We want a solar toy robot kit for kids of eight and up, sold through museum shops and school suppliers. Teachers keep asking for something that moves the moment it's put in the sun and that can be rebuilt into something else next week. One box should build three models, one at a time: a walking dinosaur, a six-legged beetle and a drill vehicle. Besides what carries it along, each model needs at least one other thing that moves by itself. Plan on 300,000 kits a year.

No batteries. Each model runs straight off the sun at 1.5 V and about 0.11 W, so a shop display with all three running is 0.34 W. In full sun I want at least 30 strides a minute from the dinosaur and 50 mm/s from the vehicle on a smooth, level floor. The dinosaur mustn't fall over when a shadow stops it in mid-step. Any built model has to stay inside 160 mm long, 90 mm wide and 100 mm high, and weigh no more than 80 g. It's for dry use, on tables, floors and window sills. Children put it together without tools or glue, with no single push over 60 N, and must be able to pull it apart again to build the next model. It has to pass EN 71-1.

We mould plastics and have our own toolroom. Around us there are the usual suppliers for turned and milled parts, stampings, springs, wire and headed parts, die-cut sheet, thermoforming, printing and packaging, and agents for small motors, solar panels and electronics. It doesn't have to fit anything else we sell.

---

**What the sun gives and what a step takes**

The hardest model sets the drive, and that is the dinosaur. At the 80 g limit its weight is 0.78 N. If a crank of 4.2 mm throw lifts all of it, that asks 0.78 × 4.2 = 3.3 mN m.

The supply is fixed at 1.5 V and 0.11 W. A silicon cell gives about 0.5 V, so I need three in series. Three strips share a 37 x 20 mm area, about 2.3 cm² each, and at 33 mA/cm² they give 75 mA. The bought panel is 42 x 24.6 x 2.4 mm, and it becomes the top of the head.

The motor is a bought 6 x 12 mm coreless type, 10,000 rpm at 1.2 V. On 1.5 V it should reach 12,500 rpm, which is 25% over its rating, so its life has to be tested. I take 0.055 mN m running and 0.08 stalled on the panel's current.

**One gearbox, two ways out**

Three gearboxes would leave two idle in the box. I make one, with a cross shaft for legs or wheels and a spindle out of the nose for the drill or whatever bites.

A reduction of 320 gives 12,500 / 320 = 39 rpm. A worm would get there in fewer pieces, but with a 5° lead and a friction of 0.2 it passes only some 30%. With one spur stage behind it, the crank gets 0.055 × 320 × 0.30 × 0.85 = 4.5 mN m, too close to 3.3. Four spur meshes at 85% give 0.055 × 320 × 0.85⁴ = 9.2 mN m, so spur gears it is.

The train is an 8-tooth motor pinion, three identical compound gears of 40 and 10 teeth, and a 40-tooth gear on the output, all of module 0.4. The second compound gear turns loose on the output shaft, so the train folds back on itself and the gear case stays 22 mm wide over its main walls. At stall the output carries 13 mN m, or 13 / 8 = 1.6 N on a tooth. At its root that is about 1.6 / (1.4 × 0.4 × 0.3) = 10 MPa, against some 25 MPa for long use of moulded acetal, which also runs dry on steel.

The last compound gear drives a second 40-tooth gear as well. On that gear's shaft sits a 24-tooth crown gear, which turns a 10-tooth pinion on the nose spindle at 39 × 2.4 = 94 rpm.

**Dinosaur: a leg that opens the mouth**

The leg could slide in a slot on a fixed post. That walks, but leaves the mouth still. Instead each leg is the coupler of a four-bar linkage: 4.2 mm crank, 28 mm along the leg, 12.4 mm rocker, 29.8 mm between the fixed pivots. The crank can turn fully, since 4.2 + 29.8 is less than 28 + 12.4. The left rocker is the jaw itself, which swings 40° with each turn. On the right a small link does the same work, on the same axis as the jaw.

The feet decide whether it stands. A plain bar under each leg would have its inner edge 14.8 mm from the middle plane, and the body would fall inward on every step. So each foot has two prongs that reach 12.8 mm past the middle. Head and panel hang forward, and I balance them with a tail whose walls are 1.8 to 3 mm thick where 1.2 mm would mould.

**Beetle and vehicle on the same cranks**

On each side of the beetle a bar rocks on a post 17.7 mm above the output shaft. The crank pin runs in its slot and swings it asin(4.2 / 17.7) = 13.7° each way. The middle leg rides on the crank pin itself and rises and falls 8.4 mm; the bar moves the two end legs against it. The cranks stand half a turn apart, so the legs work as alternate tripods. The nose spindle turns a cam under a pair of pincers, and the dinosaur's tail serves as the horn.

The vehicle's rear wheels snap on the same off-centre crank pins. An egg-shaped boss on each crank keys into the wheel and makes it run true. With 28 mm tyres, 39 rpm gives π × 28 × 39 / 60 = 57 mm/s. The beetle's six legs become the six blades of the drill.

**Shapes that mould and that a thumb can close**

At 300,000 kits a year nearly everything is injection moulded: ABS for body and limbs, acetal for gears. Walls are mostly 1.2 mm, with about 1° of draft. Closed hollow shapes (case, tail, jaw, nose, rump) are split along the middle plane, so that each half can be cored from the seam. The round shafts are headed from steel wire and knurled at both ends; the hexagon shafts are cut from C45 wire. Two die-cut foam pads hold the panel.

A plain press fit all round would need tight moulding and a strong hand. Most pieces that the child pushes together therefore slide in with clearance and grip on three small ribs, each biting 0.04 mm. Legs snap over split crank pins with 0.3 mm barbs. Tail, horn and rump plug on springy forks. The head clips on the case's nose between two sprung ears and tilts 15°; on the other two models it sits on a post.

**Leads, assembly and rebuilding**

A red and a black lead, 0.6 mm thick, come soldered to panel and motor. They run through a clip in the head, a notch in the case seam, along a fence that keeps them off the gears, and down a slit in the motor's tube. There is no switch: shade stops it.

The right case half is the tray. Motor, shafts and gears go in from the open side, and the right crank is pressed on from outside once the output shaft is in. Then come the spindle and the crown gear, then the left half and its crank. After that the child adds one model's limbs and presses headed pins into the posts of the jaw, the front wheels, or the end legs and pincers. To rebuild, pins and limbs pull off and the gearbox stays closed.

**Check against the brief**

- Three models, each with something extra that moves: met, with jaw, pincers and drill.
- 1.5 V and 0.11 W a model, 0.34 W for three: met, 1.5 × 0.075 = 0.11 W.
- Starting in the sun: 13 mN m at stall against the 3.3 asked, to be tested.
- 30 strides a minute: 39 calculated, to be tested under load.
- 50 mm/s: 57 calculated without slip or the motor's loss of speed under load, to be tested. Only about a quarter of the vehicle's weight rests on its driven wheels, so it will climb poorly.
- Standing when stopped: to be tested. I estimate the centre of mass 2.7 mm ahead of the output shaft, where the foot reaches at least 17 - 4.2 = 12.8 mm, but the body will nod at each step. How far that shifts the centre has to be worked out.
- 160 x 90 x 100 mm: met. The beetle is the longest and widest at about 140 x 71 mm; the dinosaur with its head raised is the tallest at about 86 mm, or 91 mm when it nods back.
- 80 g: met. I planned 45, 60 and 50 g for dinosaur, beetle and vehicle; adding up the pieces gives nearer 51, 71 and 53 g.
- No tools or glue: met. The panel's pads are self-adhesive.
- 60 N a push: not shown for single fits on ribs. At the pegs' 26 N for 1.9 mm, the drill's tip bites on 4.1 mm and takes up to 56 N, the motor on 4.4 mm and up to 60 N, so their ribs have to be shortened. To be tested for the snaps, and for the motor's pinion, drill blades, hub caps, knurled shafts and the pegs that hold collar and nose on the case, which grip without ribs. Where several pegs enter together, met by estimate except for the case. Ribs over the full depth of the peg sockets would bite on 1.9 mm of each peg and ask 17 to 26 N, so up to 78 N for the tail's three and 104 N for the case's four. The ribs there are therefore only 2.2 mm long and bite on 1 mm, which takes up to 26 × 1 / 1.9 = 14 N a peg, 41 N for the tail and 55 N for the case. That is too near 60 N for an estimate, so I have to measure it and trim the case's ribs if it runs over. The halves hold less firmly for it, so I have to test that the case stays shut when a leg, a headed pin, or half of the collar or nose is pulled off. The halves of rump and collar share only two such pegs, up to 2 × 14 = 28 N, while a headed pin in their posts grips on 2.1 mm, up to about 26 × 2.1 / 1.9 = 29 N. So the ribs in those posts have to be shorter, and I have to test too that they stay shut when their pins are pulled.
- Pulls apart again: to be tested; I estimate 9 to 25 N for a dinosaur's leg. Its crank disc holds with only some 21 N and may come off first, so the barbs have to be trimmed. A beetle leg bites on 3.2 mm and asks up to 44 N, more than a headed pin holds, so it needs shorter ribs. The head of the right jaw pin sits almost flush in the guide link, so the pin has to be drawn out by pulling on the link.
- EN 71-1: to be tested.
- Tables, floors and window sills: to be tested for falls, and for heat behind glass, which loosens press fits.

Other weak spots: drill blades and hub caps hold by 0.05 mm of plain interference, which is within moulding scatter and will need trimming in the tool. The head holds on its post with only 5.5 to 7 N, so a model held by its head and knocked may drop off; the two ribs that grip the post must be longer. A foot's prong sees about 5 × 27.6 / 5.5 = 25 MPa with 5 N at its tip, so a child can bend one; its root must be thicker than 2.6 mm. And the opening jaw pushes a fully raised forearm down, so the arm needs a lower stop.

design.py (build123d, millimetres) builds the pieces and their assembly, and ends with product, the parts list, where each made piece names the folder of its shop programs. Its other words: bodies: what moves as one, the first standing still; joins: how the copies of a body hold; joints: a tree, each at 0 in the pose drawn; loops: pins that close a linkage; couples: gears, screws, belts and cables; followers: pushed along until they touch; cables: drawn only; order: each copy with the way it comes from, and how far; show: about six seconds of the product at work; yearly: how many are made in a year; spec: the ratings, loads, sizes and flows of such a product; drives: what moves each axis; balances: it walks, flies, swims or balances. Part 1 of 4:

FILE: design.py
"""Solar three-in-one robot kit: one panel, one motor and one gearbox snap together as a walking dinosaur, a six-legged beetle or a drill vehicle.

All three forms stand here, each built from a kit of its own and so all at one scale: the dinosaur behind, the beetle front left, the vehicle front right.
Pieces that lie along the body are drawn in side view: x to the tail, y up, z outward to the left.
"""
import functools
import math

from build123d import *


def polar(length, angle, start=(0, 0)):
    return start[0] + length * math.cos(math.radians(angle)), start[1] + length * math.sin(math.radians(angle))


def bearing(a, b):
    return math.degrees(math.atan2(b[1] - a[1], b[0] - a[0]))


def turned(point, angle, origin=(0, 0)):
    return polar(math.hypot(*point), bearing((0, 0), point) + angle, origin)


def pair(at):
    """A point and its twin on the other side of the middle."""
    return [(at[0], -at[1]), at]


def both_sides(points):
    """An outline from its right half, which runs upward."""
    return points + [(-x, *rest) for x, *rest in points[::-1] if x]


def apex(a, from_a, b, from_b):
    """The point at these distances from a and b that lies right of the line from a to b."""
    span = math.dist(a, b)
    return polar(from_a, bearing(a, b) - math.degrees(math.acos((from_a**2 + span**2 - from_b**2) / (2 * from_a * span))), a)


# Mouldings
WALL = 1.2
DRAFT, SEAT_DRAFT, SHUT_OFF = 1, 0.7, 3.5  # the last, where steel shuts on steel
INSIDE_ROUND = WALL / 2
PLAY = 0.2  # running fits, on the diameter and at the ends
GRIP = 0.05  # press fits, on the diameter
SLIP = 0.06  # sliding seats, on the diameter
CRUSH_RIB_D, CRUSH_RIB_L, CRUSH_RIB_BITE = 0.5, 2, 0.04  # what the builder pushes together slides in its seat and grips with ribs, so that a thumb does it
SOCKET_RIB_L, SOCKET_RIB_ANGLES, PLUG_RIB_ANGLES = 5, (30, 150, 270), (0, 140, 220)  # the ribs in a socket, and on a plug
LEAD_IN = 0.3
CATCH, CATCH_W, CATCH_FLAT, CATCH_RETURN = 0.3, 1.6, 0.1, 55  # the barbs of the split crank pin; a firm pull takes the limb off again
PEG_D, PEG_L, PEG_BOSS_D, PEG_PLAY = 1.8, 2.8, 4, 0.15  # the play between the ribs takes up the scatter of the pegs' distances
PEG_RIB_L = 2.2  # short, so that four pegs go in with one push

# Pivot pin: it is pressed into the end of a post, and its round, slit head keeps the limb on
PIVOT_HEAD_D, PIVOT_HEAD_T, PIVOT_HEAD_ROUND, PIVOT_SLIT_W, PIVOT_SLIT_DEPTH = 5.4, 2.6, 0.5, 0.7, 0.9
CROSS_L, CROSS_W, CROSS_DEPTH = 3.6, 1, 1.2  # the pincers' pins have the look of a cross-head screw; the kit goes together without tools
PIVOT_PIN_D, PIVOT_PIN_L, PIVOT_RECESS_D = 2.2, 3, PIVOT_HEAD_D + 2 * PLAY

# Gears
MODULE, CROWN_MODULE = 0.4, 0.5
WHEEL_TEETH, PINION_TEETH, MOTOR_TEETH, CROWN_TEETH = 40, 10, 8, 24
PRESSURE_ANGLE, SHIFT, BACKLASH = 20, 0.3, 0.08
ADDENDUM, MOTOR_ADDENDUM, DEDENDUM = 1, 0.9, 1.25  # modules
WHEEL_FACE, PINION_FACE, WHEEL_GAP = 1.4, 2.5, 0.6
GEAR_PLAY, GEAR_FLOAT = 0.1, 0.15  # in the gears' bearings, on the diameter, and at each thrust face
WEB_RADII, WEB_DEPTH = (4.2, 6.6), 0.5  # the gate's stub lies in this recess, below the running face
STAGE = WHEEL_TEETH / PINION_TEETH
RATIO = WHEEL_TEETH / MOTOR_TEETH * STAGE**3
CENTRES = MODULE * (WHEEL_TEETH + PINION_TEETH) / 2
SHAFT_GEAR_Z = -5.4
THIRD_Z, SECOND_Z, FIRST_Z = (SHAFT_GEAR_Z + k * (WHEEL_FACE + WHEEL_GAP) for k in (1, 2, 3))
HUB_D, HUB_END = 4.4, 6.9
CROWN_R = CROWN_MODULE * CROWN_TEETH / 2
CROWN_BAND, CROWN_DISC, CROWN_SPIGOT_D, CROWN_FOOT_D = (-0.3, 0.7), 1.3, 3.6, 3.1
CROWN_DISC_D, CROWN_ROOT = 2 * (CROWN_R + CROWN_BAND[1] + 0.1), DEDENDUM * CROWN_MODULE
CROWN_Z = CROWN_MODULE * (PINION_TEETH / 2 + SHIFT)
MOTOR_PINION_L, DRILL_PINION_L, DRILL_PINION_BACK = 3, 4, 5.2
ROUND_D, ROUND_L = 1.8, 18
KNURL_L, KNURL_BORE, KNURL_GRIP_L = 3, ROUND_D - 0.02, 1.6  # both ends of a round shaft are knurled, and are gripped over so short a length that a thumb seats them
HEX_AF, SHORT_L, LONG_L, SHAFT_CHAMFER = 1.6, 19, 26, 0.15
GEAR_BORE = ROUND_D + GEAR_PLAY

# Motor, solar panel and leads
MOTOR_D, MOTOR_L, MOTOR_SHAFT_D, MOTOR_SHAFT_L, MOTOR_NOSE_D, MOTOR_NOSE_L = 6, 12, 0.8, 3.6, 2.2, 0.3  # a stock 0612 coreless motor
MOTOR_Z, MOTOR_GRIP = FIRST_Z - WHEEL_GAP, 0.02
MOTOR_RPM, MOTOR_VOLTS = 10000, 1.2
CELLS, CELL_VOLTS, PANEL_AMPS = 3, 0.5, 0.075  # strips in series; each has 2.3 cm2, which give 33 mA a cm2 in full sun
PANEL_VOLTS = CELLS * CELL_VOLTS
PANEL_L, PANEL_W, PANEL_T, PANEL_EDGE = 42, 24.6, 2.4, 1.5
CELL_L, CELL_W, CELL_T, CELL_ROWS, FINGER_W, CELL_GAP, CELL_TAB = 37, 20, 0.2, 12, 0.2, 0.5, (1.2, 5.4)
TERMINAL_X, TERMINAL_Y, TERMINAL_D, TERMINAL_T = 15, 2.5, 2.5, 0.2
PAD_L, PAD_W, PAD_T, PAD_CORNER = 20, 5, 1, 0.5
LEAD_D, LEAD_SLOT = 0.6, 1.1  # the slot pinches both leads side by side

# Gear case: x and y from the output shaft, z from the seam
TILT = -38  # it stands nose up
UPPER_PIN, LOWER_PIN = polar(CENTRES, 90), polar(CENTRES, 180)
CROWN_AT = polar(CENTRES, 122, LOWER_PIN)
MOTOR_AT = polar(MODULE * (WHEEL_TEETH + MOTOR_TEETH) / 2, 55, UPPER_PIN)
CASE_HALF, NOSE_HALF, CASE_EDGE = 11, 6.4, 1.5
CASE_INSIDE, CASE_SIDE = CASE_HALF - WALL, CASE_HALF - 2 * CASE_EDGE  # what stands on the side starts below its round edge
CASE_TOP, CASE_BELLY, CASE_CHEST, CASE_FRONT, NOSE_FRONT = 23.6, -10.2, -5.5, -33.6, -39.2
REAR_CORNER, REAR_LEAN, REAR_L = (10.3, -4.6), 86, 27
CASE_OUTLINE = [REAR_CORNER, polar(REAR_L, REAR_LEAN, REAR_CORNER), (10.6, CASE_TOP), (-13, CASE_TOP), (CASE_FRONT, 12.4), (CASE_FRONT, CASE_CHEST),
                (-19, CASE_CHEST), (-13.8, CASE_BELLY), (4, CASE_BELLY)]
NOSE_PEAK = (-34.4, 18.8)
NOSE_OUTLINE = [(-16, 20.6), NOSE_PEAK, polar((NOSE_PEAK[0] - NOSE_FRONT) / math.cos(math.radians(TILT)), 180 - TILT, NOSE_PEAK), (NOSE_FRONT, 1.6), (-32, -3), (-16, -3)]
NOSE_BEVEL = (1, 0.6)  # wide and deep: it spreads the head's ears
JAW_POST, JAW_POST_D, JAW_POST_END = (-29.8, 0), 4.6, 17.4
SHOULDER_OUTLINE, SHOULDER_Z = [(-33.1, -5), (-24.4, -5), (-24.4, 6), (-33.1, 6)], 12.2
POST_LEVEL, POST_PITCH = 17.7, 22.7  # the posts of the beetle's legs
LONG_POST, LONG_POST_END, REAR_POST, REAR_POST_END = (-POST_PITCH, POST_LEVEL), 21.5, (0, POST_LEVEL), 18.8
POST_D, LONG_POST_D, POST_CORE_D, POST_CORE_DEPTH, POST_STEP_D, POST_STEP_Z = 4.2, 4.6, 1.8, 5.5, 5.4, 14.9
RING_AT, RING_D, RING_BORE, RING_Z, SPOKE_W, SPOKE_Z = (-13.4, 14.8), 7, 4.8, 13, 0.9, 12.2
EYE_AT, EYE_D, EYE_NECK_D, EYE_BORE, EYE_Z = (3.2, 26), 5.4, 3.8, 3.2, (1.4, 4.2)
LAND_OUTLINE, LAND_Z = [(-10.6, -9.5), (3.7, -9.5), (9.7, -4.3), (10.7, 10.6), (-10.6, 10.6, 10)], 11.3
BULGE_OUTLINE, BULGE_Z = [(4.8, 14), (10, 14), (10, 23.3), (4.8, 23.3)], 13.4
POCKET_OUTLINE, POCKET_Z = [(1.3, 16.2, 1), (3.8, 13.7, 1), (9.8, 13.7, 3), (9.8, 23.3, 3), (1.3, 23.3, 3)], 14.8
MOTOR_TUBE_Z, LEAD_WAY_W, LEAD_WAY_TOP, LEAD_NOTCH_X, LEAD_NOTCH = 6.5, 2.4, 22.2, -9, (1.4, LEAD_SLOT / 2)
SIDE_RIB_AT, SIDE_RIB_L, PHASE_HOLE_D = (-18.2, 14.4), 4.4, 1.8
PHASE_HOLE = {"left": (-8.3, -6.6), "right": (6, 7.8)}
TOP_RIBS, TOP_RIB_L, TOP_RIB_Z = (-7.3, -3.6), 5.4, 4
CASE_RIB_W, CASE_RIB_Z, CASE_RIB_DRAFT, BACK_RIB_H = 1, 11.8, 3, 0.4
CASE_RIBS = [  # on each side: along the back, from the ring to the rear post, the ladder over them, under the long post, and round the chest and the tail
    [(-31.4, 6), (-31.4, 11.2), (-12.5, 21.5), (4.6, 21.5)], [(-10.4, 16.4), (-2, 16.4)], [(1.4, 15.6), (5, 12.6), (9.4, 12.6)],
    *([(x, 16.4), (x, 21.5)] for x in TOP_RIBS), [(TOP_RIBS[0], 19), (TOP_RIBS[1], 19)], [(-POST_PITCH, 15.8), (-POST_PITCH, 6), (-24.6, 4)],
    [(-24.6, -3.5), (-18.4, -3.5), (-13, -8.3), (-10.8, -8.3), (-10.8, 5), (-6, 10.9), (-1.4, 10.9)], [(9.8, 3), (10, 14.2)]]
CHEST_RIB_AT, CHEST_RIB_L, CHEST_RIB_W, CHEST_RIB_LEAN, CHEST_RIB_Z = (-15.2, -0.6), 9.4, 2.2, 8, 12.2
SIDE_BOSS_AT, SIDE_BOSS_D, SIDE_BOSS_Z = (0.2, 11.5), 3.6, 12.4
SEAM_PADS, SEAM_PAD_L, SEAM_PAD_H, SEAM_PAD_Z = [((-0.5, CASE_BELLY), 0), ((-16, 22), 28.5), ((-35.6, -0.7), -32.6)], 5.6, 0.7, 3  # middle and lean of each
CASE_PEGS = [LONG_POST, (-21.8, -2.6), (9.4, 5), (-29.6, 11.8)]
SHAFT_BOSS_D, JOURNAL_D, JOURNAL_L = 4.6, 5.3, 3
JOURNAL_BOSS_D = JOURNAL_D + GEAR_PLAY + 2 * WALL + PLAY
GEAR_STOP, GEAR_STOP_R = (1.2, 1.4), 1.65
MOTOR_STOP_R, MOTOR_RIB_L, LEAD_FENCE_AT, LEAD_FENCE_L = 2.2, 3.6, (-6.8, 20.2), 6.4
SPINDLE_RIBS, SPINDLE_RIB_W, SPINDLE_RIB_T = (-25.4, -35.7), 9, 1.3
FORK_PLACES, LUG_T, LUG_L, LUG_HALF = (6, 19.2), 1.1, 5.6, 1.6  # two forks, each of two lugs, grip two bars in the tail's root
TAIL_BAR_W, TAIL_BAR_DEPTH, LUG_BARB, LUG_RETURN = 3.2, 4.2, 0.2, 50
ARM_AT, CLIP_T, CLIP_DROP, CLIP_MOUTH, CLIP_Z = (-26, -7.9), 1, 2.1, 2.15, (1.4, 4.4)
CLIP_W, CLIP_SQUEEZE, CLIP_ROOT_R = CLIP_MOUTH + 2 * CLIP_T, 0.06, 0.4  # the fingers are drawn free, and squeeze the axle by so much
NECK_AT, NECK_SEAT_D, NECK_HOLE_D = (-33, 16.1), 2.7, 1.8  # a countersunk seat for the cone on each of the head's ears

# Drill coupling
COUPLING_D, COUPLING_L, FLANGE_D, FLANGE_T, COUPLING_HUB_D, COUPLING_HUB_L = 5.2, 6.4, 9.4, 1.2, 4, 3
SOCKET_D, SOCKET_FLAT, SOCKET_DEPTH = 3.2, 2.6, 4.4

# Crank disc: z from the case's seam
THROW, DISC_D, CAM_D, CAM_NOSE_D, CAM_Z = 4.2, 18, 9, 7, 14
CRANK_END_PLAY = 0.25  # a side; each disc stops with the floor of its hole on the end of the long shaft
DISC_Z = LAND_Z + CRANK_END_PLAY
CRANK_PIN_D, CRANK_STEP_D, CRANK_STEP_Z, CRANK_PIN_END, CRANK_BORE = 4, 5, 18.6, 25.8, 1.6
CRANK_SLIT_W, CRANK_SLIT_Z = 1.1, 17.2

# Walking linkage as it stands, on its left foot: x to the tail, y up from the floor
LEG_LINK, ROCKER, CRANK_ANGLE, SOLE, FOOT_T = 28, 12.4, -80, 26.6, 3.2
OUTPUT = (0, FOOT_T + SOLE - polar(THROW, CRANK_ANGLE)[1])
JAW_AT = turned(JAW_POST, TILT, OUTPUT)
LEFT_HIP, RIGHT_HIP = polar(THROW, CRANK_ANGLE, OUTPUT), polar(THROW, CRANK_ANGLE + 180, OUTPUT)
LEFT_GUIDE, RIGHT_GUIDE = (apex(hip, LEG_LINK, JAW_AT, ROCKER) for hip in (LEFT_HIP, RIGHT_HIP))
STRUT_ANGLE, LEVER_ANGLE = bearing(LEFT_HIP, LEFT_GUIDE), bearing(JAW_AT, LEFT_GUIDE)

# Leg: x and y from the hip; an outline's point is (x, y, length of its rounding)
THIGH_RIM, THIGH_FACE = 15, 26.8
THIGH_LEVELS = [  # z, outline, and the shares of the wall that lie across and along z there
    (THIGH_RIM, [(9.2, 3.9, 1.5), (5.6, 10.2, 5), (-1, 15.6, 3), (-10.6, 11.4, 6), (-16, 1.6, 5), (-15.8, -9.4, 2.2), (-5.2, -14.6, 1.2), (3.4, -5.6, 5)], 1, 0),
    (22, [(8.9, 3.9, 1.5), (5.4, 10, 5), (-1, 15.3, 3), (-10.4, 11.2, 6), (-15.7, 1.5, 5), (-15.5, -9.2, 2.2), (-5.2, -14.3, 1.2), (3.2, -5.4, 5)], 1, 0.2),
    (25, [(8.5, 3.9, 1.5), (5, 9.7, 5), (-1, 14.7, 2.8), (-9.3, 10.3, 5.5), (-14.1, 1.2, 5), (-14.2, -8.9, 2), (-5.2, -13.9, 1.2), (2.9, -5.1, 5)], 0.9, 0.6),
    (26.3, [(7.6, 3.8, 1.4), (4.3, 9, 4.5), (-1, 13.5, 2.4), (-7.6, 8.8, 4.8), (-11.6, 0.8, 4.2), (-12, -8.3, 1.8), (-5.2, -12.9, 1.2), (2.4, -4.6, 4.5)], 0.6, 0.95),
    (THIGH_FACE, [(6.4, 3.5, 1.2), (3.4, 7.8, 3.6), (-0.8, 11.2, 2), (-5.6, 7, 3.6), (-8.6, 0.5, 3.4), (-9.2, -7, 1.6), (-5, -10.6, 1), (1.9, -4.2, 4)], 0.4, 1),
]
SHIN_FACE, SHIN_EDGE, TOE_TIP, TOE_T, TOE_ROUND = 21.8, 0.5, -16.2, 2.2, 3.2
TOE_MID = (THIGH_RIM + SHIN_FACE) / 2
TOE_CAP_X, TOE_CAP_D, TOE_CAP_H, TOE_CAP_ROUND = -12.9, 5.8, 0.5, 0.8
KNEE_NOTCH_AT, KNEE_NOTCH_L, KNEE_NOTCH_W, KNEE_NOTCH_ANGLE = (-1.3, -9.7), 5.6, 2.8, 46.5
SHIN_OUTLINE = [(-3.4, -11, 0), (-3.8, -17, 2.5), (-7.2, -22.6, 3), (-10.6, TOE_T - SOLE, 1), (TOE_TIP + 2, TOE_T - SOLE, 1.5), (TOE_TIP, 1.3 - SOLE, 0), (TOE_TIP, -SOLE, 0),
                (-1.4, -SOLE, 0), (1.6, -21, 2), (6.8, -13.6, 2), (5.2, -9.2, 2), (0, -6.6, 0)]
SHIN_ROOM = [(-2.2, -12.6, 0), (-2.6, -17.4, 2), (-7, -25.2, 0.5), (-2.2, -25.2, 0.5), (0.5, -20.2, 2), (5.3, -13.4, 1.2), (4.2, -10.2, 1.2), (1.4, -8.8, 0)]
TAB_PLACES, TAB_L, TAB_DROP, TAB_Z = (-9.4, -3.8), 2.2, 3, (18, 20.2)
TAB_HOOK, TAB_BEVEL, FOOT_LEDGE = 0.9, 0.4, 1.5
STRUT_ROOT, STRUT_ROOT_W, STRUT_TIP_W, STRUT_FACE, STRUT_GROOVE_L, GUIDE_PIN_D, GUIDE_PIN_END = 12, 6.8, 5, 17.6, 8, 3, 20.2
HIP_RECESS_D, HIP_RECESS_Z, HIP_SLEEVE_D = 6.2, 24.2, 7.6  # the sleeve

# Foot: x from the hip, y from the middle of the body
FOOT_FRONT, FOOT_L, FOOT_EDGE, FOOT_W, BAR_W, PRONG_W, PRONG_T, FOOT_BEVEL, FOOT_CORNER = -17, 42.4, 21.6, 34.4, 6.8, 5.6, 2.6, 0.8, 1.2
PRONG_GROOVE_L = 15  # cored from below at the tip, solid at the root
PAWL_L, PAWL_T, PAWL_NIB, PAWL_NIB_L, PAWL_GAP = 5.3, 1.1, 0.3, 0.6, 1  # under the toe

# Jaw: x and y from its post
JAW_RIM, JAW_FACE, JAW_HUB_D, JAW_RING_H = SHOULDER_Z + PLAY, 16.7, 7, 0.5
JAW_RING_Z = JAW_FACE + JAW_RING_H
JAW_OUTLINE = [(-35, 0.9, 0), (-13.3, 0.7, 0.4), (-12.4, -1.1, 0.4), (-10.8, -1.1, 0.4), (-5.4, 8.3, 1.2), (1.6, 9.1, 1.6), (3.9, 6.8, 1.2), (3.9, -2.8, 1.6),
               (-1.2, -6.5, 2.5), (-35, -6.7, 0)]
JAW_LEVELS = [(-7.2, -29.8, -27.6, 11), (-5.4, -31.4, -28.9, 12), (-3, -32.5, -29.6, 12.5), (1.2, -33, -30, 12.8), (10, -33.2, -30.2, 12.8)]  # y, chin, x and z of its corner
JAW_BEND, JAW_INSIDE_ROUND = -11, 0.5
JAW_INNER_EDGE = [(-26, 0), (-25, 6.5), (-22, 9.8), (-7.6, 9.8), (-5, JAW_RIM)]  # x and z
ARM_WAY = [(-22.5, 0), (-19.5, JAW_RIM + PLAY), (-4.6, JAW_RIM + PLAY), (-3.6, 0)]  # x and z; the jaw's floor is cut back to open past the forearm, hanging or raised
JAW_PEGS, CHIN_BLOCK_X = [(-29.8, -1.2), (-28.9, -4.2)], -27
LEVER_W, LEVER_EYE_D, LEVER_STEP, LEVER_ROOT_T = 6.4, 5.6, 5.6, 1.8
LEVER_Z = (STRUT_FACE + PLAY, 19.8)
FORK_FINGER_X, LINK_HUB_D = 1, 7.6
KEEPER_D, KEEPER_ANGLE, KEEPER_SPAN, KEEPER_T = 9.4, 135, 80, 1.1
KEEPER_Z = JAW_FACE - WALL - PLAY

# Forearm: x from its axle toward the claw. The upper arm is a flat bar that hangs from behind the jaw
ARM_AXLE_D, ARM_HUB_D, ARM_FLANGE_T, ARM_BEVEL = 2.4, 3.8, 1, 0.5
PALM_AT, PALM_D, PALM_H = (7.4, 1.9), 2.2, 0.15
UPPER_ARM_OUTLINE, UPPER_ARM_Z = [(-2.3, -1.2, 1.4), (0.8, -1.9, 1.2), (5.6, 1.4), (3, 4.9), (-1.3, 1.9, 1.4)], (9.4, 11.6)
FOREARM_OUTLINE, FOREARM_Z = [(2.7, 2.6), (8.4, -1.3), (11.1, -0.6), (11.1, 0.9), (9.5, 1), (8.7, 3.9), (5.6, 6.4), (3.1, 5.8)], (8.8, 12.3)
ARM_ANGLES, ARM_SWING = {"left": -110, "right": -114}, (-208, -74)

# Tail: x and y as it stands; a station is its top, its bottom and its half width
TAIL_STATIONS = [((22, 47.2), (3, 24.8), 12.4), ((28, 43.4), (11, 19), 13), ((33.5, 39.7), (22, 16.5), 12.7), ((40, 36.6), (36.5, 17.2), 11.6),
                 ((47, 36.8), (49, 21.6), 9.6), ((55, 38.8), (59, 28.4), 7.2), ((62, 41.2), (65, 35.4), 4.9), ((66.6, 43.2), (68.4, 40.8), 3.2)]
TAIL_ROOT, TAIL_ROOT_ANGLE = turned(REAR_CORNER, TILT, OUTPUT), REAR_LEAN + TILT
TAIL_WALLS = (1.8, 1.9, 2.2, 2.7, 3, 3, 2.1)  # at the stations; the tail is the head's counterweight, and keeps the weight behind the toes
TAIL_ROOT_WALL, TAIL_ROOT_L, TAIL_TIP, TAIL_TIP_ROUND, TAIL_CLEAR = 2.4, 27.8, (66.8, 41.7), 0.5, 16
SCOOP_AT, SCOOP_D, SCOOP_Z, SCOOP_BEVEL_Z = (17.6, 36.4), 9.6, 5, 11.6
SEAM_LINE, SEAM_W, SEAM_DEPTH = [(39.6, 39, 0), (40.4, 31.4, 2), (39.7, 25.3, 2), (34.4, 15, 0)], 0.7, 0.3
DIMPLES, DIMPLE_D = [((26.8, 41.2), 12), ((12.4, 27.6), 12)], 1.2  # place and floor
CRESTS, CREST_L, CREST_H, CREST_Z = [((46.4, 36.8), 8), ((29, 16.5), 2)], 5, 1.8, (1, 2.6)  # place and lean, on the back and under the belly
TAIL_PEGS = [(18, 24), (30, 33.5), (49, 29.6)]

# Head: x from the front of the panel's recess, z from the rim round it
HEAD_AT = (-54.2, 76.6)
HEAD_LEVELS = [  # snout, front corner, cheek, temple, rear corner, nape
    [(-6.4, 0, -19.8), (-3.9, 16, -19.8), (7.4, 19.6, -19.8), (24, 19.4, -19.8), (48.2, 16.2, -19.8), (49.6, 0, -19.8)],
    [(-6.1, 0, -11), (-3.6, 15.8, -11), (7.7, 19.4, -11), (24, 19.2, -11), (47.7, 16, -11), (49.1, 0, -11)],
    [(-4.8, 0, -3.4), (-2.6, 15.2, -3.4), (8, 19.2, -6.8), (24, 19, -6.4), (46.8, 15.5, -2.6), (48.2, 0, -2.6)],
    [(-2.4, 0, 4), (-0.7, 14.2, 4), (8.6, 14.6, 4), (24, 14.6, 4), (45.6, 14.3, 4), (47, 0, 4)],
]
HEAD_ROUNDS = (12, 1.8, 0.6, 9, 1.8, 11)
HEAD_WALL, HEAD_CLEAR, BROW_ROUND = 1.3, 30, 0.4
EYE_SEAT_AT, EYE_SEAT_R, EYE_SEAT_Y, EYE_SEAT_DEPTH, BROW_LEAN = (22.1, -2), 3.1, 17.1, 0.3, 23  # the five-sided seat of the eye's sticker
BROW_LINE = [(-9, -1.2, 0), (6, -0.2, 6), (16.8, 0.1, 0.5), (19.6, 3, 0.6), (33, 3.6, 11), (52, -0.4, 0)]
LIP_LINE = [(-16, -19.9, 0), (12, -18.3, 0.4), (12.6, -16.6, 0.6), (13.9, -16.6, 0.6), (14.4, -18, 0.4), (17.5, -18, 0.6), (21.9, -14.7, 0.8), (30.6, -14, 0.8),
            (37.2, -7.6, 1), (39.6, -7.6, 1), (44.6, -9.7, 1), (60, -8.7, 0)]
RECESS_L, RECESS_W, RECESS_Z, RECESS_CORNER = 43.4, 25.4, -2.2, 0.8
PAD_AT, PAD_SEAT, PAD_SEAT_DEPTH = (26.8, 9.8), (PAD_L + 1, PAD_W + 2 * PLAY), 0.4
FLOOR_Z = RECESS_Z - PAD_SEAT_DEPTH - 1
EAR_Y, EAR_SPAN, EAR_T, EAR_DROP = NOSE_HALF + 0.1, (-2.3, 4.5), (1.15, 0.95), 2.2  # from the neck's axis; thickness at root and tip
# The ears are drawn free. Fitted, each is sprung outward, and presses its stub into the seat and its pip on the nose with about 1 N each, which holds the head's tilt.
STUB_TIP_D, STUB_PRELOAD, PIP_AT, PIP_TIP_D, PIP_PRELOAD = 2, 0.15, (3.3, -1.1), 1, 0.2
STUB_REACH = (NECK_SEAT_D - STUB_TIP_D) / 2 + STUB_PRELOAD
LEAD_CLIP_X, LEAD_CLIP_L, LEAD_CLIP_Z, PANEL_LEDGE_L = 43.7, 1.4, -6.6, 2
HEAD_WINDOWS = [(2.4, 13, 20.6), (20.4, 30.6, 2 * EAR_Y), (34.2, 42.8, 2 * EAR_Y)]  # from, to, width
HEAD_RIBS, RIB_T, REST_W = ((14.3, -8.6), (33.2, -5)), 1.1, 10  # x and lower edge of each rib
HEAD_BOSS, HEAD_BOSS_D, HEAD_BOSS_Z = (14.6, 9), 4.2, -11
MORTISE_X, MORTISE_L, MORTISE_W, MORTISE_Z = 16.9, 3.7, 2.7, HEAD_RIBS[0][1]  # for the post that carries the head on beetle and vehicle
BROW_POCKET_AT, BROW_POCKET_L, BROW_POCKET_Z, NAPE_POCKET_X = (23.5, 14.6), 15, -1, 45.3
TEMPLE_OUTLINE, TEMPLE_FLOOR = [(23, -4), (24.7, -4), (24.5, -16), (23.9, -16)], ((18.3, -4), (18.9, -16))
NAPE_NOTCH_W, NAPE_NOTCH_Z = 9, -7
HEAD_LIFT = 15
NECK = turned(NECK_AT, TILT, OUTPUT)
STUB_X, STUB_Z = NECK[0] - HEAD_AT[0], NECK[1] - HEAD_AT[1]
REST_Z = turned(NOSE_PEAK, TILT, OUTPUT)[1] - HEAD_AT[1]
PANEL_AT = (RECESS_L / 2, 0, RECESS_Z - PAD_SEAT_DEPTH + PAD_T)

# Panel posts of beetle and vehicle: x and y as in the case. A saddle clips on the neck of the case's eye and stands on its back
BEETLE_HEAD_AT, VEHICLE_HEAD_AT = (33, 45.5), (-36, 38.2)  # the beetle wears the head back to front
SADDLE_ENDS, SADDLE_Y, SADDLE_FOOT_W, SADDLE_RING_T, SADDLE_MOUTH = (-6.4, 9.4), (28.3, 30.8), 1.9, 1, 3.3
POST_ARM_W, POST_T, TENON_L = 3, MORTISE_W - SLIP, 4.6

# Beetle leg, which is also a blade of the drill: x across it, y up from its top, z out from its open side
BLADE_L, BLADE_DEPTH, BLADE_WALL = 31, 11, 1.1
BLADE_SECTIONS = [  # y, half widths at rim and shoulder, the shoulder's z, the spine's half width
    (0.5, 5.6, 4.5, 6.4, 1.9), (-5, 6.1, 4.6, 6.5, 1.9), (-14, 5.6, 4, 7.5, 1.7), (-23, 4.3, 3.2, 8.5, 1.5), (-28.6, 2.9, 2.3, 9.1, 1.2), (-31.3, 1.3, 1, 9.4, 0.6)]
BLADE_RIM = [(-BLADE_L, 8.2), (-28.4, 7.6, 1), (-26, 6.3, 1), (-21.4, 5.7, 1), (-19.2, 4.3, 1), (-15, 3.9, 1.6), (-7, 0, 1.6)]  # y and z
BLADE_BACK = [(0, 0), (-0.1, 6, 0.6), (-3, BLADE_DEPTH + 0.1), (-26.6, BLADE_DEPTH + 0.1), (-26.7, 10.5), (0.1 - BLADE_L, 10.1, 1.4)]
BLADE_ROOM = [(-1.1, -1), (-1.25, 5.8), (-6.7, 5.8), (-6.9, 8.6), (-25, 9.3), (-25.3, -1)]
BLADE_SLOT_Y, BLADE_SLOT_L, BLADE_SLOT_W = -11.3, 7, 1.3
BLADE_SOCKET_Y, BLADE_SOCKET_Z, BLADE_BOSS_W, BLADE_PEG_D, BLADE_PEG_L = -4.6, 2, 4.4, 2.4, 4.6
KNUCKLE_Y, KNUCKLE_Z, KNUCKLE_D, KNUCKLE_W, CHEEK_L = 3.4, 3.2, 5.6, 3.2, 4.7
CHEEK_EYE_D, CHEEK_EYE_H = 4.4, 0.1  # the look of a hinge pin's end
CHEEK_CORE_X, CHEEK_CORE = 4.25, (1.9, 3.4)

# Beetle linkage. On each side a bar rocks on the rear post and swings the end legs against the middle one, whose slider rides the crank pin
BEETLE_HEIGHT, BEETLE_CRANK, MIDDLE_LIFT, BLADE_Z = 22.8, 90, 2, 24.4  # of the output shaft; the middle feet stand this much higher at mid-stroke
LINK_T, BAR_Z = 1.8, POST_STEP_Z + PLAY
LINK_Z = BAR_Z + LINK_T + PLAY
BAR_OUTLINE = [(4.1, -26, 3.6), (4.1, -3.4, 0.8), (13.4, -3.4, 1), (13.4, 3.4, 1)]  # its right half, from the rear post
BRACKET_ARM, BRACKET_PIN_D, BRACKET_HUB_D, BRACKET_HUB_Z = 12.6, 3, 7, CASE_RIB_Z + PLAY
LEG_SPLAY = 6  # at mid-stroke the front legs reach forward and the hind legs back
BRACKET_OUTLINE = [(-3, -16.2, 1.5), (3, -16.2, 1.5), (6.8, -11, 1.5), (6.8, -2, 1), (15.2, -0.9, 2.2), (14.7, 4, 2.2), (3, 3.8, 1.5), (-3.6, 3.8, 2), (-6.8, -0.6, 1.5), (-6.8, -11, 1.5)]
SLIDER_OUTLINE = [(4, -4, 3.6), (4, 5.6, 1), (6.8, 9.4, 1), (6.8, 22, 1), (3.2, 26, 1)]  # its right half, from the crank pin
END_LEG_TOP, MIDDLE_LEG_TOP = BLADE_L - (BEETLE_HEIGHT + POST_LEVEL) / math.cos(math.radians(LEG_SPLAY)) + 2 * SLIP, BLADE_L - BEETLE_HEIGHT + MIDDLE_LIFT
HIND_POST = (POST_PITCH, POST_LEVEL)

# Horn collar: two halves close round the case's nose, and carry the horn and the pincers
COLLAR_INSIDE = NOSE_HALF + SLIP
COLLAR_Z, NECK_PEG_D = COLLAR_INSIDE + WALL, NECK_HOLE_D + 0.04
HORN_ROOT, HORN_LEAN = (-16.4, 34.6), 180 - TILT  # the horn is the tail; its closed root stands on the case's nose instead of straddling it
PINCER_AT, PINCER_POST_END = (-43, 0.6), 14.8
COLLAR_OUTLINE = [polar(2, HORN_LEAN, HORN_ROOT), polar(30.7, HORN_LEAN, HORN_ROOT), (-40.6, 4.2), (-46.6, 4.1, 2.4), (-46.8, -3.4, 2.4), (-34, -4.4), (-26, 0), (-19.4, 16)]
COLLAR_PEGS = [(-22.4, 26.6), (-43.6, -0.6)]

# Pincers: x and y from their pivot. Their weight keeps their cross bar on a cam, which the drill spindle turns
PINCER_RIM, PINCER_HUB_D, PINCER_HUB_Z, PINCER_RECESS_D = 9.2, 8.8, 16.8, 6.3
PINCER_OUTLINE = [(4.6, -2.8, 3), (4, 4.4, 3), (-5.5, 10, 5), (-19, 7.2, 6), (-27.6, 8.8, 4), (-34.6, 13.8, 1.8), (-38, 10.8, 1.8), (-30, 0.8, 6), (-15.6, -5.6, 7), (0, -5, 3)]
PINCER_CREST = [(3.6, -2, 3), (3, 3.2, 3), (-5, 5.8, 5), (-18, 3.4, 6), (-27.6, 6.2, 4), (-34.6, 11.8, 1.8), (-35.9, 10.6, 1.8), (-28.8, 3.8, 6), (-15.8, -1.6, 7), (0, -3.6, 3)]
PINCER_SHOULDER, PINCER_TOP, PINCER_FLOOR = (13.6, 0.06), (16.4, 0.1), (13.3, 0.065)  # z at the pivot, and its rise along x
PINCER_ROOM = [(-4.2, -3.7, 1), (-4.6, 1.4, 1.4), (-1.6, 4.6, 0.6), (-1.6, 6, 0.6), (-6, 8, 2), (-19, 5.5, 5), (-27.8, 7.2, 3), (-33.4, 10.8, 0.6), (-34.6, 9.4, 0.6), (-29, 2.2, 5), (-15.6, -4, 6)]
PINCER_RIBS, PINCER_RIB_T, PINCER_STRINGER = (-12, -18.4, -24.6), 1.1, (-12, 1.2)
FIN_OUTLINE, FIN_T = [(-1.6, 5.4), (-3.6, 18, 1), (-17, 6.2), (-12, 8)], 2.4
CROSS_BAR_AT, CROSS_BAR_D, CROSS_BAR_END = (-10, 11.4), 3, -4.4
JAW_CAM_DISC_D, JAW_CAM_D, JAW_CAM_THROW, JAW_CAM_L = 8, 4.2, 1.2, 12

# Rump: x and y as in the case. Two halves plug on the tail's forks, and carry the hind legs and a front wheel as the beetle's abdomen
RUMP_BELLY, RUMP_SLOPE, RUMP_EDGE = (30, 5), 34, 1
RUMP_OUTLINE = [polar(1.6, REAR_LEAN, REAR_CORNER), (21, -3), RUMP_BELLY, polar(34, RUMP_SLOPE, RUMP_BELLY), (55, 28.8), (46, 28), (41.6, 25.2), (33, 25.2), (29, 22),
                polar(26.6, REAR_LEAN, REAR_CORNER)]
FLAP_OUTLINE, FLAP_FACE, FLAP_Z = [(36, 10.2), (56.6, 24), (54, 27.6), (33.6, 22.6)], [(39, 14), (51, 22.4), (50, 24.4), (37.6, 21.4)], 15.4
RUMP_PEGS = [(22, 8), (33.4, 16.6)]
ABDOMEN_AT, ABDOMEN_STUB_L = polar(6.5, RUMP_SLOPE, RUMP_BELLY), 4.8

# Wheels: z from the case's seam
TYRE_D, TYRE_BORE, TYRE_Z, TYRE_ROUND = 28, 22, (15.6, 26.2), 1.8
TYRE_MID = sum(TYRE_Z) / 2
TREADS, TREAD_W, TREAD_DEPTH = 26, 1.1, 0.7
WHEEL_WEB, WHEEL_HUB_D, WHEEL_KEY_PLAY = 1.1, 7.2, 0.05
CAP_T, CAP_SKIRT, CAP_HOLE_D, CAP_RING_D, CAP_RING_H = 1, 2.4, 5, 8.6, 0.6
CAP_TURN, CAP_WINDOW_R, CAP_WINDOW = 45, 9.6, (5.2, 2.8)  # four notches in the rim
CAP_Z = TYRE_Z[1] - PLAY

# Drill: z forward from the face of the coupling
COUPLING_FACE = NOSE_FRONT + WALL + PLAY - COUPLING_L
BLADES, BLADE_TOP_Z, SPINE_R, TAB_R = 6, 7.4, 3.8, 6.2  # the blades carry no peg, which would strike the nose as they turn
TAB_START = BLADE_TOP_Z - BLADE_SLOT_Y - BLADE_SLOT_L / 2
CORE_D, CORE_L, FIN_SPAN, SPIGOT_D, SPIGOT_L, SHANK_L, SHANK_RIB_L = 4.4, 38.6, (13.4, 32), 3, 5, 4.2, 3
TIP_D, TIP_END_D, TIP_L, TIP_END_ROUND, TIP_PITCH, TIP_STEP = 12, 4.4, 18, 1.8, 6.4, 0.5
TIP_CORE_D, TIP_CORE_L, TIP_POCKET = 2.6, 14, [(2.6, 0), (4.7, 0), (3.8, 4.4), (2.7, 4.4)]

# Nose: two halves close round the case's nose, and roof the drill. A section is x, its height over the drill's axis, its roof's half width, and its lower edge
NOSE_SECTIONS = [(-42.6, 20.4, 10.2, 12.8, 12.8), (-58, 18.8, 9.2, 12.8, 12.2), (-69, 14, 7.2, 10.4, 8.5), (-71.5, 12.6, 6.6, 9.8, 8), (-84, 9.2, 4.8, 6.4, 5.8)]
NOSE_LIP, NOSE_BADGE_X, NOSE_BADGE_R, NOSE_BADGE_H = 0.7, -63.4, 4, 0.25
CHEVRON_SIDE, CHEVRON_PLAN = [(-68, 14.2), (-78.4, 12), (-78.6, 9.4), (-68, 12)], [(-67, -1), (-67, 7), (-73.4, 6.2), (-78, 0), (-78, -1)]  # x and height; x and z
NOSE_GUNS, NOSE_GUN_Y = [(-72.8, 5, 2.8, 10.9), (-76.4, 3.6, 1.9, 9.9)], 9.2  # breech and barrel: x, length, diameter and outer level
NOSE_GROOVES, NOSE_GROOVE = (-47.6, -49.4), (0.6, 0.1, 2.6)  # x of each; width, depth and inner end
NOSE_ARM = [(-43.7, 13.6), (-34, 13.6), (-29, 16), (-29, 20.7), (-34.9, 20.1), (-37.9, 17.8), (-43.7, 17.7)]
NOSE_FLOOR = NOSE_ARM[0][1] - CROWN_AT[1]
NOSE_PEGS = [(-41.6, 15.65), (-45.1, 26.4)]

BASE = (Align.CENTER, Align.CENTER, Align.MIN)


def loop(points, rounds):
    """A closed wire through points in space, each corner rounded over its length."""
    points, count, sides = [Vector(*p) for p in points], len(points), []
    for k in range(count):
        way, first, last = points[(k + 1) % count] - points[k], rounds[k], rounds[(k + 1) % count]
        share = 1 / max(way.length, (first + last) / 0.95)
        sides.append((points[k] + way * first * share, points[k] + way * (1 - last * share)))
    edges = []
    for k in range(count):
        edges += [Edge.make_bezier(sides[k - 1][1], points[k], sides[k][0])] if rounds[k] else []
        edges.append(Edge.make_line(*sides[k]))
    return Wire(edges)


def inset(points, distance):
    """A polygon's points moved inward, so that each side moves by the distance."""
    area = sum(a[0] * b[1] - a[1] * b[0] for a, b in zip(points, points[1:] + points[:1]))
    moved = []
    for before, at, after in zip(points[-1:] + points[:-1], points, points[1:] + points[:1]):
        turn = (bearing(at, after) - bearing(before, at) + 180) % 360 - 180
        moved.append((*polar(math.copysign(1, area) * distance / math.cos(math.radians(turn / 2)), bearing(before, at) + turn / 2 + 90, at), *at[2:]))
    return moved


def outline(points, plane=Plane.XY):
    """A face from points (x, y) or (x, y, length of the rounding)."""
    return plane * Face(loop([p[:2] for p in points], [p[2] if len(p) > 2 else 0 for p in points]))


def slab(points, z0, z1, draft=DRAFT, plane=Plane.XY):
    """An outline drawn from z0 to z1, narrowing by the draft."""
    narrow = inset(points, abs(z1 - z0) * math.tan(math.radians(draft)))
    return Solid.make_loft([outline(p, plane.offset(z)).outer_wire() for p, z in ((points, z0), (narrow, z1))], ruled=True)


def creased(sections, crease):
    """A smooth loft to each side of the section that is its crease."""
    below, above = Shell.make_loft(sections[: crease + 1]), Shell.make_loft(sections[crease:])
    return Solid(Shell([Face(sections[0]), *below.faces(), *above.faces(), Face(sections[-1])]))


def oblong(at, length, width, angle=0, rounding=0):
    return [(*turned((i * length / 2, j * width / 2), angle, at), rounding) for i, j in ((-1, -1), (1, -1), (1, 1), (-1, 1))]


def rounded(points, length):
    return [(*p[:2], length) for p in points]


def pillar(at, d, z0, z1, draft=DRAFT):
    """A round feature of diameter d at z0, narrowing toward z1 by the draft."""
    plane, height = Plane((*at, z0), x_dir=(1, 0, 0), z_dir=(0, 0, z1 - z0)), abs(z1 - z0)
    if not draft:
        return Solid.make_cylinder(d / 2, height, plane)
    return Solid.make_cone(d / 2, d / 2 - height * math.tan(math.radians(draft)), height, plane)


def across(points, half, plane=Plane.XZ):
    """An outline carried to both sides of its plane."""
    return Solid.extrude(outline(points, plane.offset(-half)), plane.z_dir * 2 * half)


def bore(at, d, mouth, end, lead_in=LEAD_IN / 2):
    """A straight hole with a lead-in at its mouth."""
    return pillar(at, d, mouth, end, 0).fuse(pillar(at, d + 2 * lead_in, mouth, mouth + math.copysign(lead_in, end - mouth), 45))


def pin(at, d, root, tip):
    """A straight pin with a lead-in at its tip."""
    neck = tip - math.copysign(LEAD_IN, tip - root)
    return pillar(at, d, root, neck, 0).fuse(pillar(at, d, neck, tip, 30))


def hexagon(across_flats):
    with BuildSketch() as section:
        RegularPolygon(across_flats / 2, 6, major_radius=False)
    return section.face()


def socket(at, d, mouth, end, play=SLIP, rib_l=SOCKET_RIB_L):
    """A drafted hole with a lead-in for a round pin of diameter d. Three straight ribs stand on its floor and bite on the pin."""
    hole = pillar(at, d + play, end, mouth, -SEAT_DRAFT).fuse(pillar(at, d + play + LEAD_IN, mouth, mouth + math.copysign(LEAD_IN, end - mouth), 45))
    tip = end + math.copysign(min(rib_l, abs(end - mouth) - LEAD_IN), mouth - end)
    return hole - [pin(polar((d + CRUSH_RIB_D) / 2 - CRUSH_RIB_BITE, angle, at), CRUSH_RIB_D, end, tip) for angle in SOCKET_RIB_ANGLES]

def plug_ribs(d, length):
    """Three drafted ribs that run from a plug's root at z = 0, and bite in a hole of diameter d."""
    return [pillar(polar((d - CRUSH_RIB_D) / 2 + CRUSH_RIB_BITE, angle), CRUSH_RIB_D, 0, length) for angle in PLUG_RIB_ANGLES]


def crush_ribs(root):
    """Three ribs, with a lead-in at their tips, that bite on the flats of a hexagon shaft."""
    return [pin(polar((HEX_AF + CRUSH_RIB_D) / 2 - CRUSH_RIB_BITE, 90 + 120 * k), CRUSH_RIB_D, root, root - CRUSH_RIB_L) for k in range(3)]


def knurl_seat(at, mouth, end):
    """A hole that guides a round shaft, and is tight on its knurl at the far end only."""
    step = end + math.copysign(KNURL_GRIP_L, mouth - end)
    return bore(at, ROUND_D + SLIP, mouth, step).fuse(bore(at, KNURL_BORE, step, end, (ROUND_D + SLIP - KNURL_BORE) / 2))


def hexagon_bore(across_flats, mouth, end, lead_in=LEAD_IN):
    """A six-sided hole with a lead-in at its mouth."""
    hole = Solid.extrude(Pos(0, 0, mouth) * hexagon(across_flats), (0, 0, end - mouth))
    return hole.fuse(pillar((0, 0), across_flats + 2 * lead_in, mouth, mouth + math.copysign(lead_in + 0.1, end - mouth), 45))


def tapered(d, length):
    """The radius of a pin or bore of diameter d, this far along its draft."""
    return d / 2 - length * math.tan(math.radians(SEAT_DRAFT))


def catch_crest(face):
    """The level of the barbs' crest over the face that they hold."""
    return face + PLAY / 2 + CATCH / math.tan(math.radians(CATCH_RETURN))


def catch_windows(at, r, face, root, reach):
    """The flats and windows under the two barbs of a pin of radius r, through which the core forms them. They widen toward the root, except on the pin's side."""
    window = lambda angle, length, width, draft: slab(oblong(polar(r - CATCH_FLAT + length / 2, angle, at), length, width, angle), catch_crest(face), root, -draft)
    return [window(angle, reach, CATCH_W + 0.1, SHUT_OFF) & window(angle, 2 * reach, 4 * CATCH_W, SEAT_DRAFT) for angle in (90, -90)]


def catches(at, r, face, end):
    """The two barbs of a split pin of radius r. Pressed in by CATCH, their crests just pass the bore."""
    bore_r, crest, under = r + PLAY / 2, catch_crest(face), 1.2
    profile = [(0, crest - under / math.tan(math.radians(CATCH_RETURN))), (bore_r - under, crest - under / math.tan(math.radians(CATCH_RETURN))),
               (bore_r, crest), (r - CATCH - PLAY / 2, end), (0, end)]
    head = Solid.revolve(outline(profile, Plane.XZ), 360, Axis.Z)
    return [Pos(*polar(CATCH, angle, at)) * head & slab(oblong(polar(r + CATCH, angle, at), 2 * WALL, CATCH_W, angle), face - WALL, end, 0) for angle in (90, -90)]


def pivot_post(at, d, root, end):
    """A drafted post with a lead-in at its end."""
    return pillar(at, d, root, end, SEAT_DRAFT) & pillar(at, 2 * tapered(d, end - root) - LEAD_IN, end, root, -30)


def pivot_socket(at, end):
    return socket(at, PIVOT_PIN_D, end, end - PIVOT_PIN_L - PLAY)


def headed_pin(recesses):
    """z = 0 is the underside of its head."""
    with BuildPart() as pivot:
        Cylinder(PIVOT_HEAD_D / 2, PIVOT_HEAD_T, align=BASE)
        fillet(pivot.edges().group_by(Axis.Z)[-1], PIVOT_HEAD_ROUND)
        add(pin((0, 0), PIVOT_PIN_D, 0, -PIVOT_PIN_L))
        add(recesses, mode=Mode.SUBTRACT)
    return pivot.part


def make_pivot_pin():
    return headed_pin(slab(oblong((0, 0), 2 * PIVOT_HEAD_D, PIVOT_SLIT_W), PIVOT_HEAD_T - PIVOT_SLIT_DEPTH, PIVOT_HEAD_T, -SHUT_OFF))


def make_pincer_pin():
    return headed_pin([slab(oblong((0, 0), CROSS_L, CROSS_W, angle), PIVOT_HEAD_T, PIVOT_HEAD_T - CROSS_DEPTH, 2 * SHUT_OFF) for angle in (0, 90)])


def room(points, z0, z1):
    """A drafted room, whose floor at z1 runs into its walls in a round."""
    with BuildPart() as hollow:
        add(slab(points, z0, z1))
        fillet(hollow.edges().group_by(Axis.Z)[-1], INSIDE_ROUND)
    return hollow.part


def peg_or_socket(places, side):
    """Pegs on a left half, which press into the sockets of the right."""
    if side == "left":
        add([pin(at, PEG_D, 0, -PEG_L) for at in places])
    else:
        add([socket(at, PEG_D, 0, PEG_L + 2 * LEAD_IN, PEG_PLAY, PEG_RIB_L) for at in places], mode=Mode.SUBTRACT)


@functools.cache
def teeth(count, module, shift, addendum=ADDENDUM):
    """Involute teeth, the first on +x."""
    pitch, pressure = module * count / 2, math.radians(PRESSURE_ANGLE)
    base, tip, root = pitch * math.cos(pressure), pitch + module * (addendum + shift), pitch - module * (DEDENDUM - shift)
    thickness = module * (math.pi / 2 + 2 * shift * math.tan(pressure)) - BACKLASH / 2

    def half_angle(r):
        roll = math.acos(base / max(r, base))
        return math.degrees(thickness / 2 / pitch + math.tan(pressure) - pressure - math.tan(roll) + roll)

    foot = max(base, root + module / 4)
    flank, step, edges = (foot, (foot + tip) / 2, tip), 360 / count, []
    for angle in (step * k for k in range(count)):
        rising, falling = ([polar(r, angle + side * half_angle(r)) for r in flank] for side in (-1, 1))
        floor = polar(root, angle + step / 2)
        edges += [Edge.make_three_point_arc(*rising), Edge.make_line(rising[2], falling[2]), Edge.make_three_point_arc(*falling[::-1]),
                  Edge.make_three_point_arc(falling[0], floor, polar(foot, angle + step - half_angle(foot)))]
    return Face(Wire(edges))


# Gear train


def make_motor_pinion():
    with BuildPart() as pinion:
        extrude(teeth(MOTOR_TEETH, MODULE, SHIFT, MOTOR_ADDENDUM), MOTOR_PINION_L)
        add(bore((0, 0), MOTOR_SHAFT_D - MOTOR_GRIP, 0, MOTOR_PINION_L), mode=Mode.SUBTRACT)
    return pinion.part


def make_drill_pinion():
    with BuildPart() as pinion:
        extrude(teeth(PINION_TEETH, CROWN_MODULE, SHIFT), DRILL_PINION_L)
        add(knurl_seat((0, 0), 0, DRILL_PINION_L), mode=Mode.SUBTRACT)
    return pinion.part


def web_recess():
    inner, outer = WEB_RADII
    floor = WHEEL_FACE - WEB_DEPTH
    return Solid.revolve(outline([(inner, WHEEL_FACE), (inner + WEB_DEPTH / 2, floor), (outer - WEB_DEPTH / 2, floor), (outer, WHEEL_FACE)], Plane.XZ), 360, Axis.Z)


def make_compound_gear():
    with BuildPart() as gear:
        extrude(teeth(WHEEL_TEETH, MODULE, -SHIFT), WHEEL_FACE)
        extrude(teeth(PINION_TEETH, MODULE, SHIFT), -PINION_FACE)
        add([bore((0, 0), GEAR_BORE, -PINION_FACE, WHEEL_FACE), web_recess()], mode=Mode.SUBTRACT)
    return gear.part


def make_shaft_gear():
    """The factory presses it onto its shaft against the stop of a jig, and packs the two as one."""
    with BuildPart() as gear:
        extrude(teeth(WHEEL_TEETH, MODULE, -SHIFT), WHEEL_FACE)
        add(pillar((0, 0), HUB_D, 0, -HUB_END - SHAFT_GEAR_Z))
        add([hexagon_bore(HEX_AF - GRIP, WHEEL_FACE, -HUB_END - SHAFT_GEAR_Z), web_recess()], mode=Mode.SUBTRACT)
    return gear.part


def make_crown_gear():
    """Its teeth point down; z = 0 is their pitch plane. Its foot passes the third gear's rim and stops on the shaft gear, which sets the mesh."""
    top, foot = HUB_END - CROWN_Z, SHAFT_GEAR_Z + WHEEL_FACE - CROWN_Z
    step = THIRD_Z + WHEEL_FACE + WHEEL_GAP - CROWN_Z
    inner, outer = (CROWN_R + offset for offset in CROWN_BAND)
    tip, root = -0.7 * CROWN_MODULE, CROWN_ROOT

    def section(radius):
        pressure = math.acos(CROWN_R * math.cos(math.radians(PRESSURE_ANGLE)) / radius)
        half = math.pi * CROWN_MODULE / 4 - BACKLASH
        low, high = (half + z * math.tan(max(pressure, math.radians(PRESSURE_ANGLE))) for z in (tip, root))
        return outline([(-low, tip), (low, tip), (high, root), (-high, root)], Plane.YZ.offset(radius))

    with BuildPart() as tooth:
        loft([section(inner), section(outer)])
    with BuildPart() as gear:
        add(pillar((0, 0), CROWN_DISC_D, root, root + CROWN_DISC))
        with PolarLocations(0, CROWN_TEETH):
            add(tooth.part)
        add(pillar((0, 0), HUB_D, root + CROWN_DISC, top))
        add([pillar((0, 0), CROWN_SPIGOT_D, root, step, SEAT_DRAFT), pillar((0, 0), CROWN_FOOT_D, step, foot, 0)])
        add(hexagon_bore(HEX_AF + SLIP, foot, top, PLAY), mode=Mode.SUBTRACT)
        add(crush_ribs(top))
    return gear.part


def make_round_shaft():
    with BuildPart() as shaft:
        Cylinder(ROUND_D / 2, ROUND_L)
        chamfer(shaft.edges().filter_by(GeomType.CIRCLE), SHAFT_CHAMFER)
    return shaft.part


def hexagon_shaft(length):
    with BuildPart() as shaft:
        extrude(hexagon(HEX_AF), length / 2, both=True)
        chamfer(shaft.edges().filter_by(Plane.XY), SHAFT_CHAMFER)
    return shaft.part


def make_short_shaft():
    return hexagon_shaft(SHORT_L)


def make_long_shaft():
    return hexagon_shaft(LONG_L)


def make_coupling():
    """The take-off for the kit's drill; z = 0 is the back of its flange."""
    front = FLANGE_T + COUPLING_L
    with BuildPart() as coupling:
        add(pillar((0, 0), FLANGE_D, 0, FLANGE_T))
        add(pillar((0, 0), COUPLING_D, FLANGE_T, front, SEAT_DRAFT))
        add(pillar((0, 0), COUPLING_HUB_D, 0, -COUPLING_HUB_L))
        add(pillar((0, 0), SOCKET_D, front, front - SOCKET_DEPTH) & slab(oblong((0, 0), 2 * SOCKET_D, SOCKET_FLAT), front, front - SOCKET_DEPTH), mode=Mode.SUBTRACT)
        add(knurl_seat((0, 0), -COUPLING_HUB_L, front - SOCKET_DEPTH - 1), mode=Mode.SUBTRACT)
    return coupling.part


def crank_windows():
    return catch_windows((THROW, 0), tapered(CRANK_PIN_D, HIP_RECESS_Z - CRANK_STEP_Z), HIP_RECESS_Z, DISC_Z, 1.5 * WALL)


def cam_outline(z, more=0):
    """The egg-shaped boss under the crank pin, which centres and drives a rear wheel."""
    with BuildSketch(Plane.XY.offset(z)) as egg:
        with BuildLine():
            lean = math.degrees(math.acos((CAM_D - CAM_NOSE_D) / 2 / THROW))
            back = CenterArc((0, 0), CAM_D / 2 + more, lean, 360 - 2 * lean)
            nose = CenterArc((THROW, 0), CAM_NOSE_D / 2 + more, -lean, 2 * lean)
            Line(back @ 1, nose @ 0)
            Line(nose @ 1, back @ 0)
        make_face()
    return egg.sketch


def make_crank_disc():
    """Its split pin snaps through the hip. The hexagon hole is blind."""
    at, floor = (THROW, 0), LONG_L / 2
    with BuildPart() as crank:
        add([pillar((0, 0), DISC_D, DISC_Z, DISC_Z + WALL), pin((0, 0), JOURNAL_D, DISC_Z, HUB_END + CRANK_END_PLAY)])
        extrude(cam_outline(DISC_Z + WALL), CAM_Z - DISC_Z - WALL)
        add([pillar(at, CRANK_STEP_D, CAM_Z, CRANK_STEP_Z), pillar(at, CRANK_PIN_D, CRANK_STEP_Z, CRANK_PIN_END, SEAT_DRAFT)])
        chamfer(crank.edges().group_by(Axis.Z)[-1], LEAD_IN)
        add(crank_windows(), mode=Mode.SUBTRACT)
        add(catches(at, tapered(CRANK_PIN_D, HIP_RECESS_Z - CRANK_STEP_Z), HIP_RECESS_Z, CRANK_PIN_END))
        add([pillar(at, CRANK_BORE, CRANK_SLIT_Z, end, -SEAT_DRAFT) for end in (CRANK_PIN_END, DISC_Z)], mode=Mode.SUBTRACT)
        add(slab(oblong(at, 2 * CRANK_PIN_D, CRANK_SLIT_W), CRANK_SLIT_Z, CRANK_PIN_END, -SEAT_DRAFT), mode=Mode.SUBTRACT)
        add(hexagon_bore(HEX_AF + SLIP, HUB_END + CRANK_END_PLAY, floor), mode=Mode.SUBTRACT)
        add(crush_ribs(floor))
    return crank.part


def crank_bore(at, mouth):
    """A bore for both steps of the crank pin, with a lead-in at its mouth."""
    return [pillar(at, CRANK_STEP_D + PLAY, CAM_Z, CRANK_STEP_Z + PLAY), pillar(at, CRANK_STEP_D + PLAY + 2 * LEAD_IN, mouth, mouth + WALL / 2, 45),
            pillar(at, CRANK_PIN_D + PLAY, CRANK_STEP_Z, HIP_RECESS_Z, SEAT_DRAFT)]


# Gear case


@functools.cache
def case_skin(side):
    """The outside of a case half, without its posts and lugs."""
    with BuildPart() as skin:
        add(slab(CASE_OUTLINE, 0, CASE_HALF))
        fillet(skin.edges().group_by(Axis.Z)[-1], CASE_EDGE)
        motor_room = slab(rounded(BULGE_OUTLINE, WALL), CASE_SIDE, BULGE_Z) if side == "left" else slab(POCKET_OUTLINE, CASE_SIDE, POCKET_Z)
        wide, deep = NOSE_BEVEL
        nose = Solid.make_loft([outline(inset(NOSE_OUTLINE, by), Plane.XY.offset(z)).outer_wire() for by, z in ((0, 0), (0.1, NOSE_HALF - deep), (wide, NOSE_HALF))], ruled=True)
        add([nose, slab(rounded(SHOULDER_OUTLINE, WALL), CASE_SIDE, SHOULDER_Z), slab(LAND_OUTLINE, CASE_SIDE, LAND_Z), motor_room])
    return skin.part


def ring_hole():
    return pillar(RING_AT, RING_BORE, RING_Z, CASE_INSIDE)


def arm_clip():
    """Two fingers that grip a forearm's axle."""
    x, y = ARM_AT
    with BuildSketch(Plane.XY.offset(CLIP_Z[0])) as clip:
        with Locations(ARM_AT):
            Circle((ARM_AXLE_D - CLIP_SQUEEZE) / 2 + CLIP_T)
        with Locations((x, y - CLIP_DROP)):
            Rectangle(CLIP_W, CASE_CHEST + WALL / 2 - y + CLIP_DROP, align=(Align.CENTER, Align.MIN))
            Trapezoid(ARM_AXLE_D + LEAD_IN, 0.8, 60, align=(Align.CENTER, Align.MIN), mode=Mode.SUBTRACT)
        with Locations(ARM_AT):
            Circle((ARM_AXLE_D - CLIP_SQUEEZE) / 2, mode=Mode.SUBTRACT)
            RectangleRounded(CLIP_MOUTH, 2 * (CASE_CHEST - y), CLIP_ROOT_R, mode=Mode.SUBTRACT)
    return clip.sketch


def forks(corner, lean):
    """Two forks of springy lugs on a wall that leans so from its corner. Each barb is ramped both ways and closes behind a bar, so that tail, horn or rump plugs on and pulls off."""
    inner, outer = TAIL_BAR_W / 2, TAIL_BAR_W / 2 + LUG_T
    crest = TAIL_BAR_DEPTH + LUG_BARB / math.tan(math.radians(LUG_RETURN))
    points = [(-WALL / 2, inner), (TAIL_BAR_DEPTH, inner), (crest, inner - LUG_BARB), (LUG_L, inner + LUG_BARB), (LUG_L, outer), (-WALL / 2, outer)]
    return [slab([turned((x, side * y), lean - 90, polar(place, lean, corner)) for x, y in points], 0, LUG_HALF, 0) for place in FORK_PLACES for side in (-1, 1)]
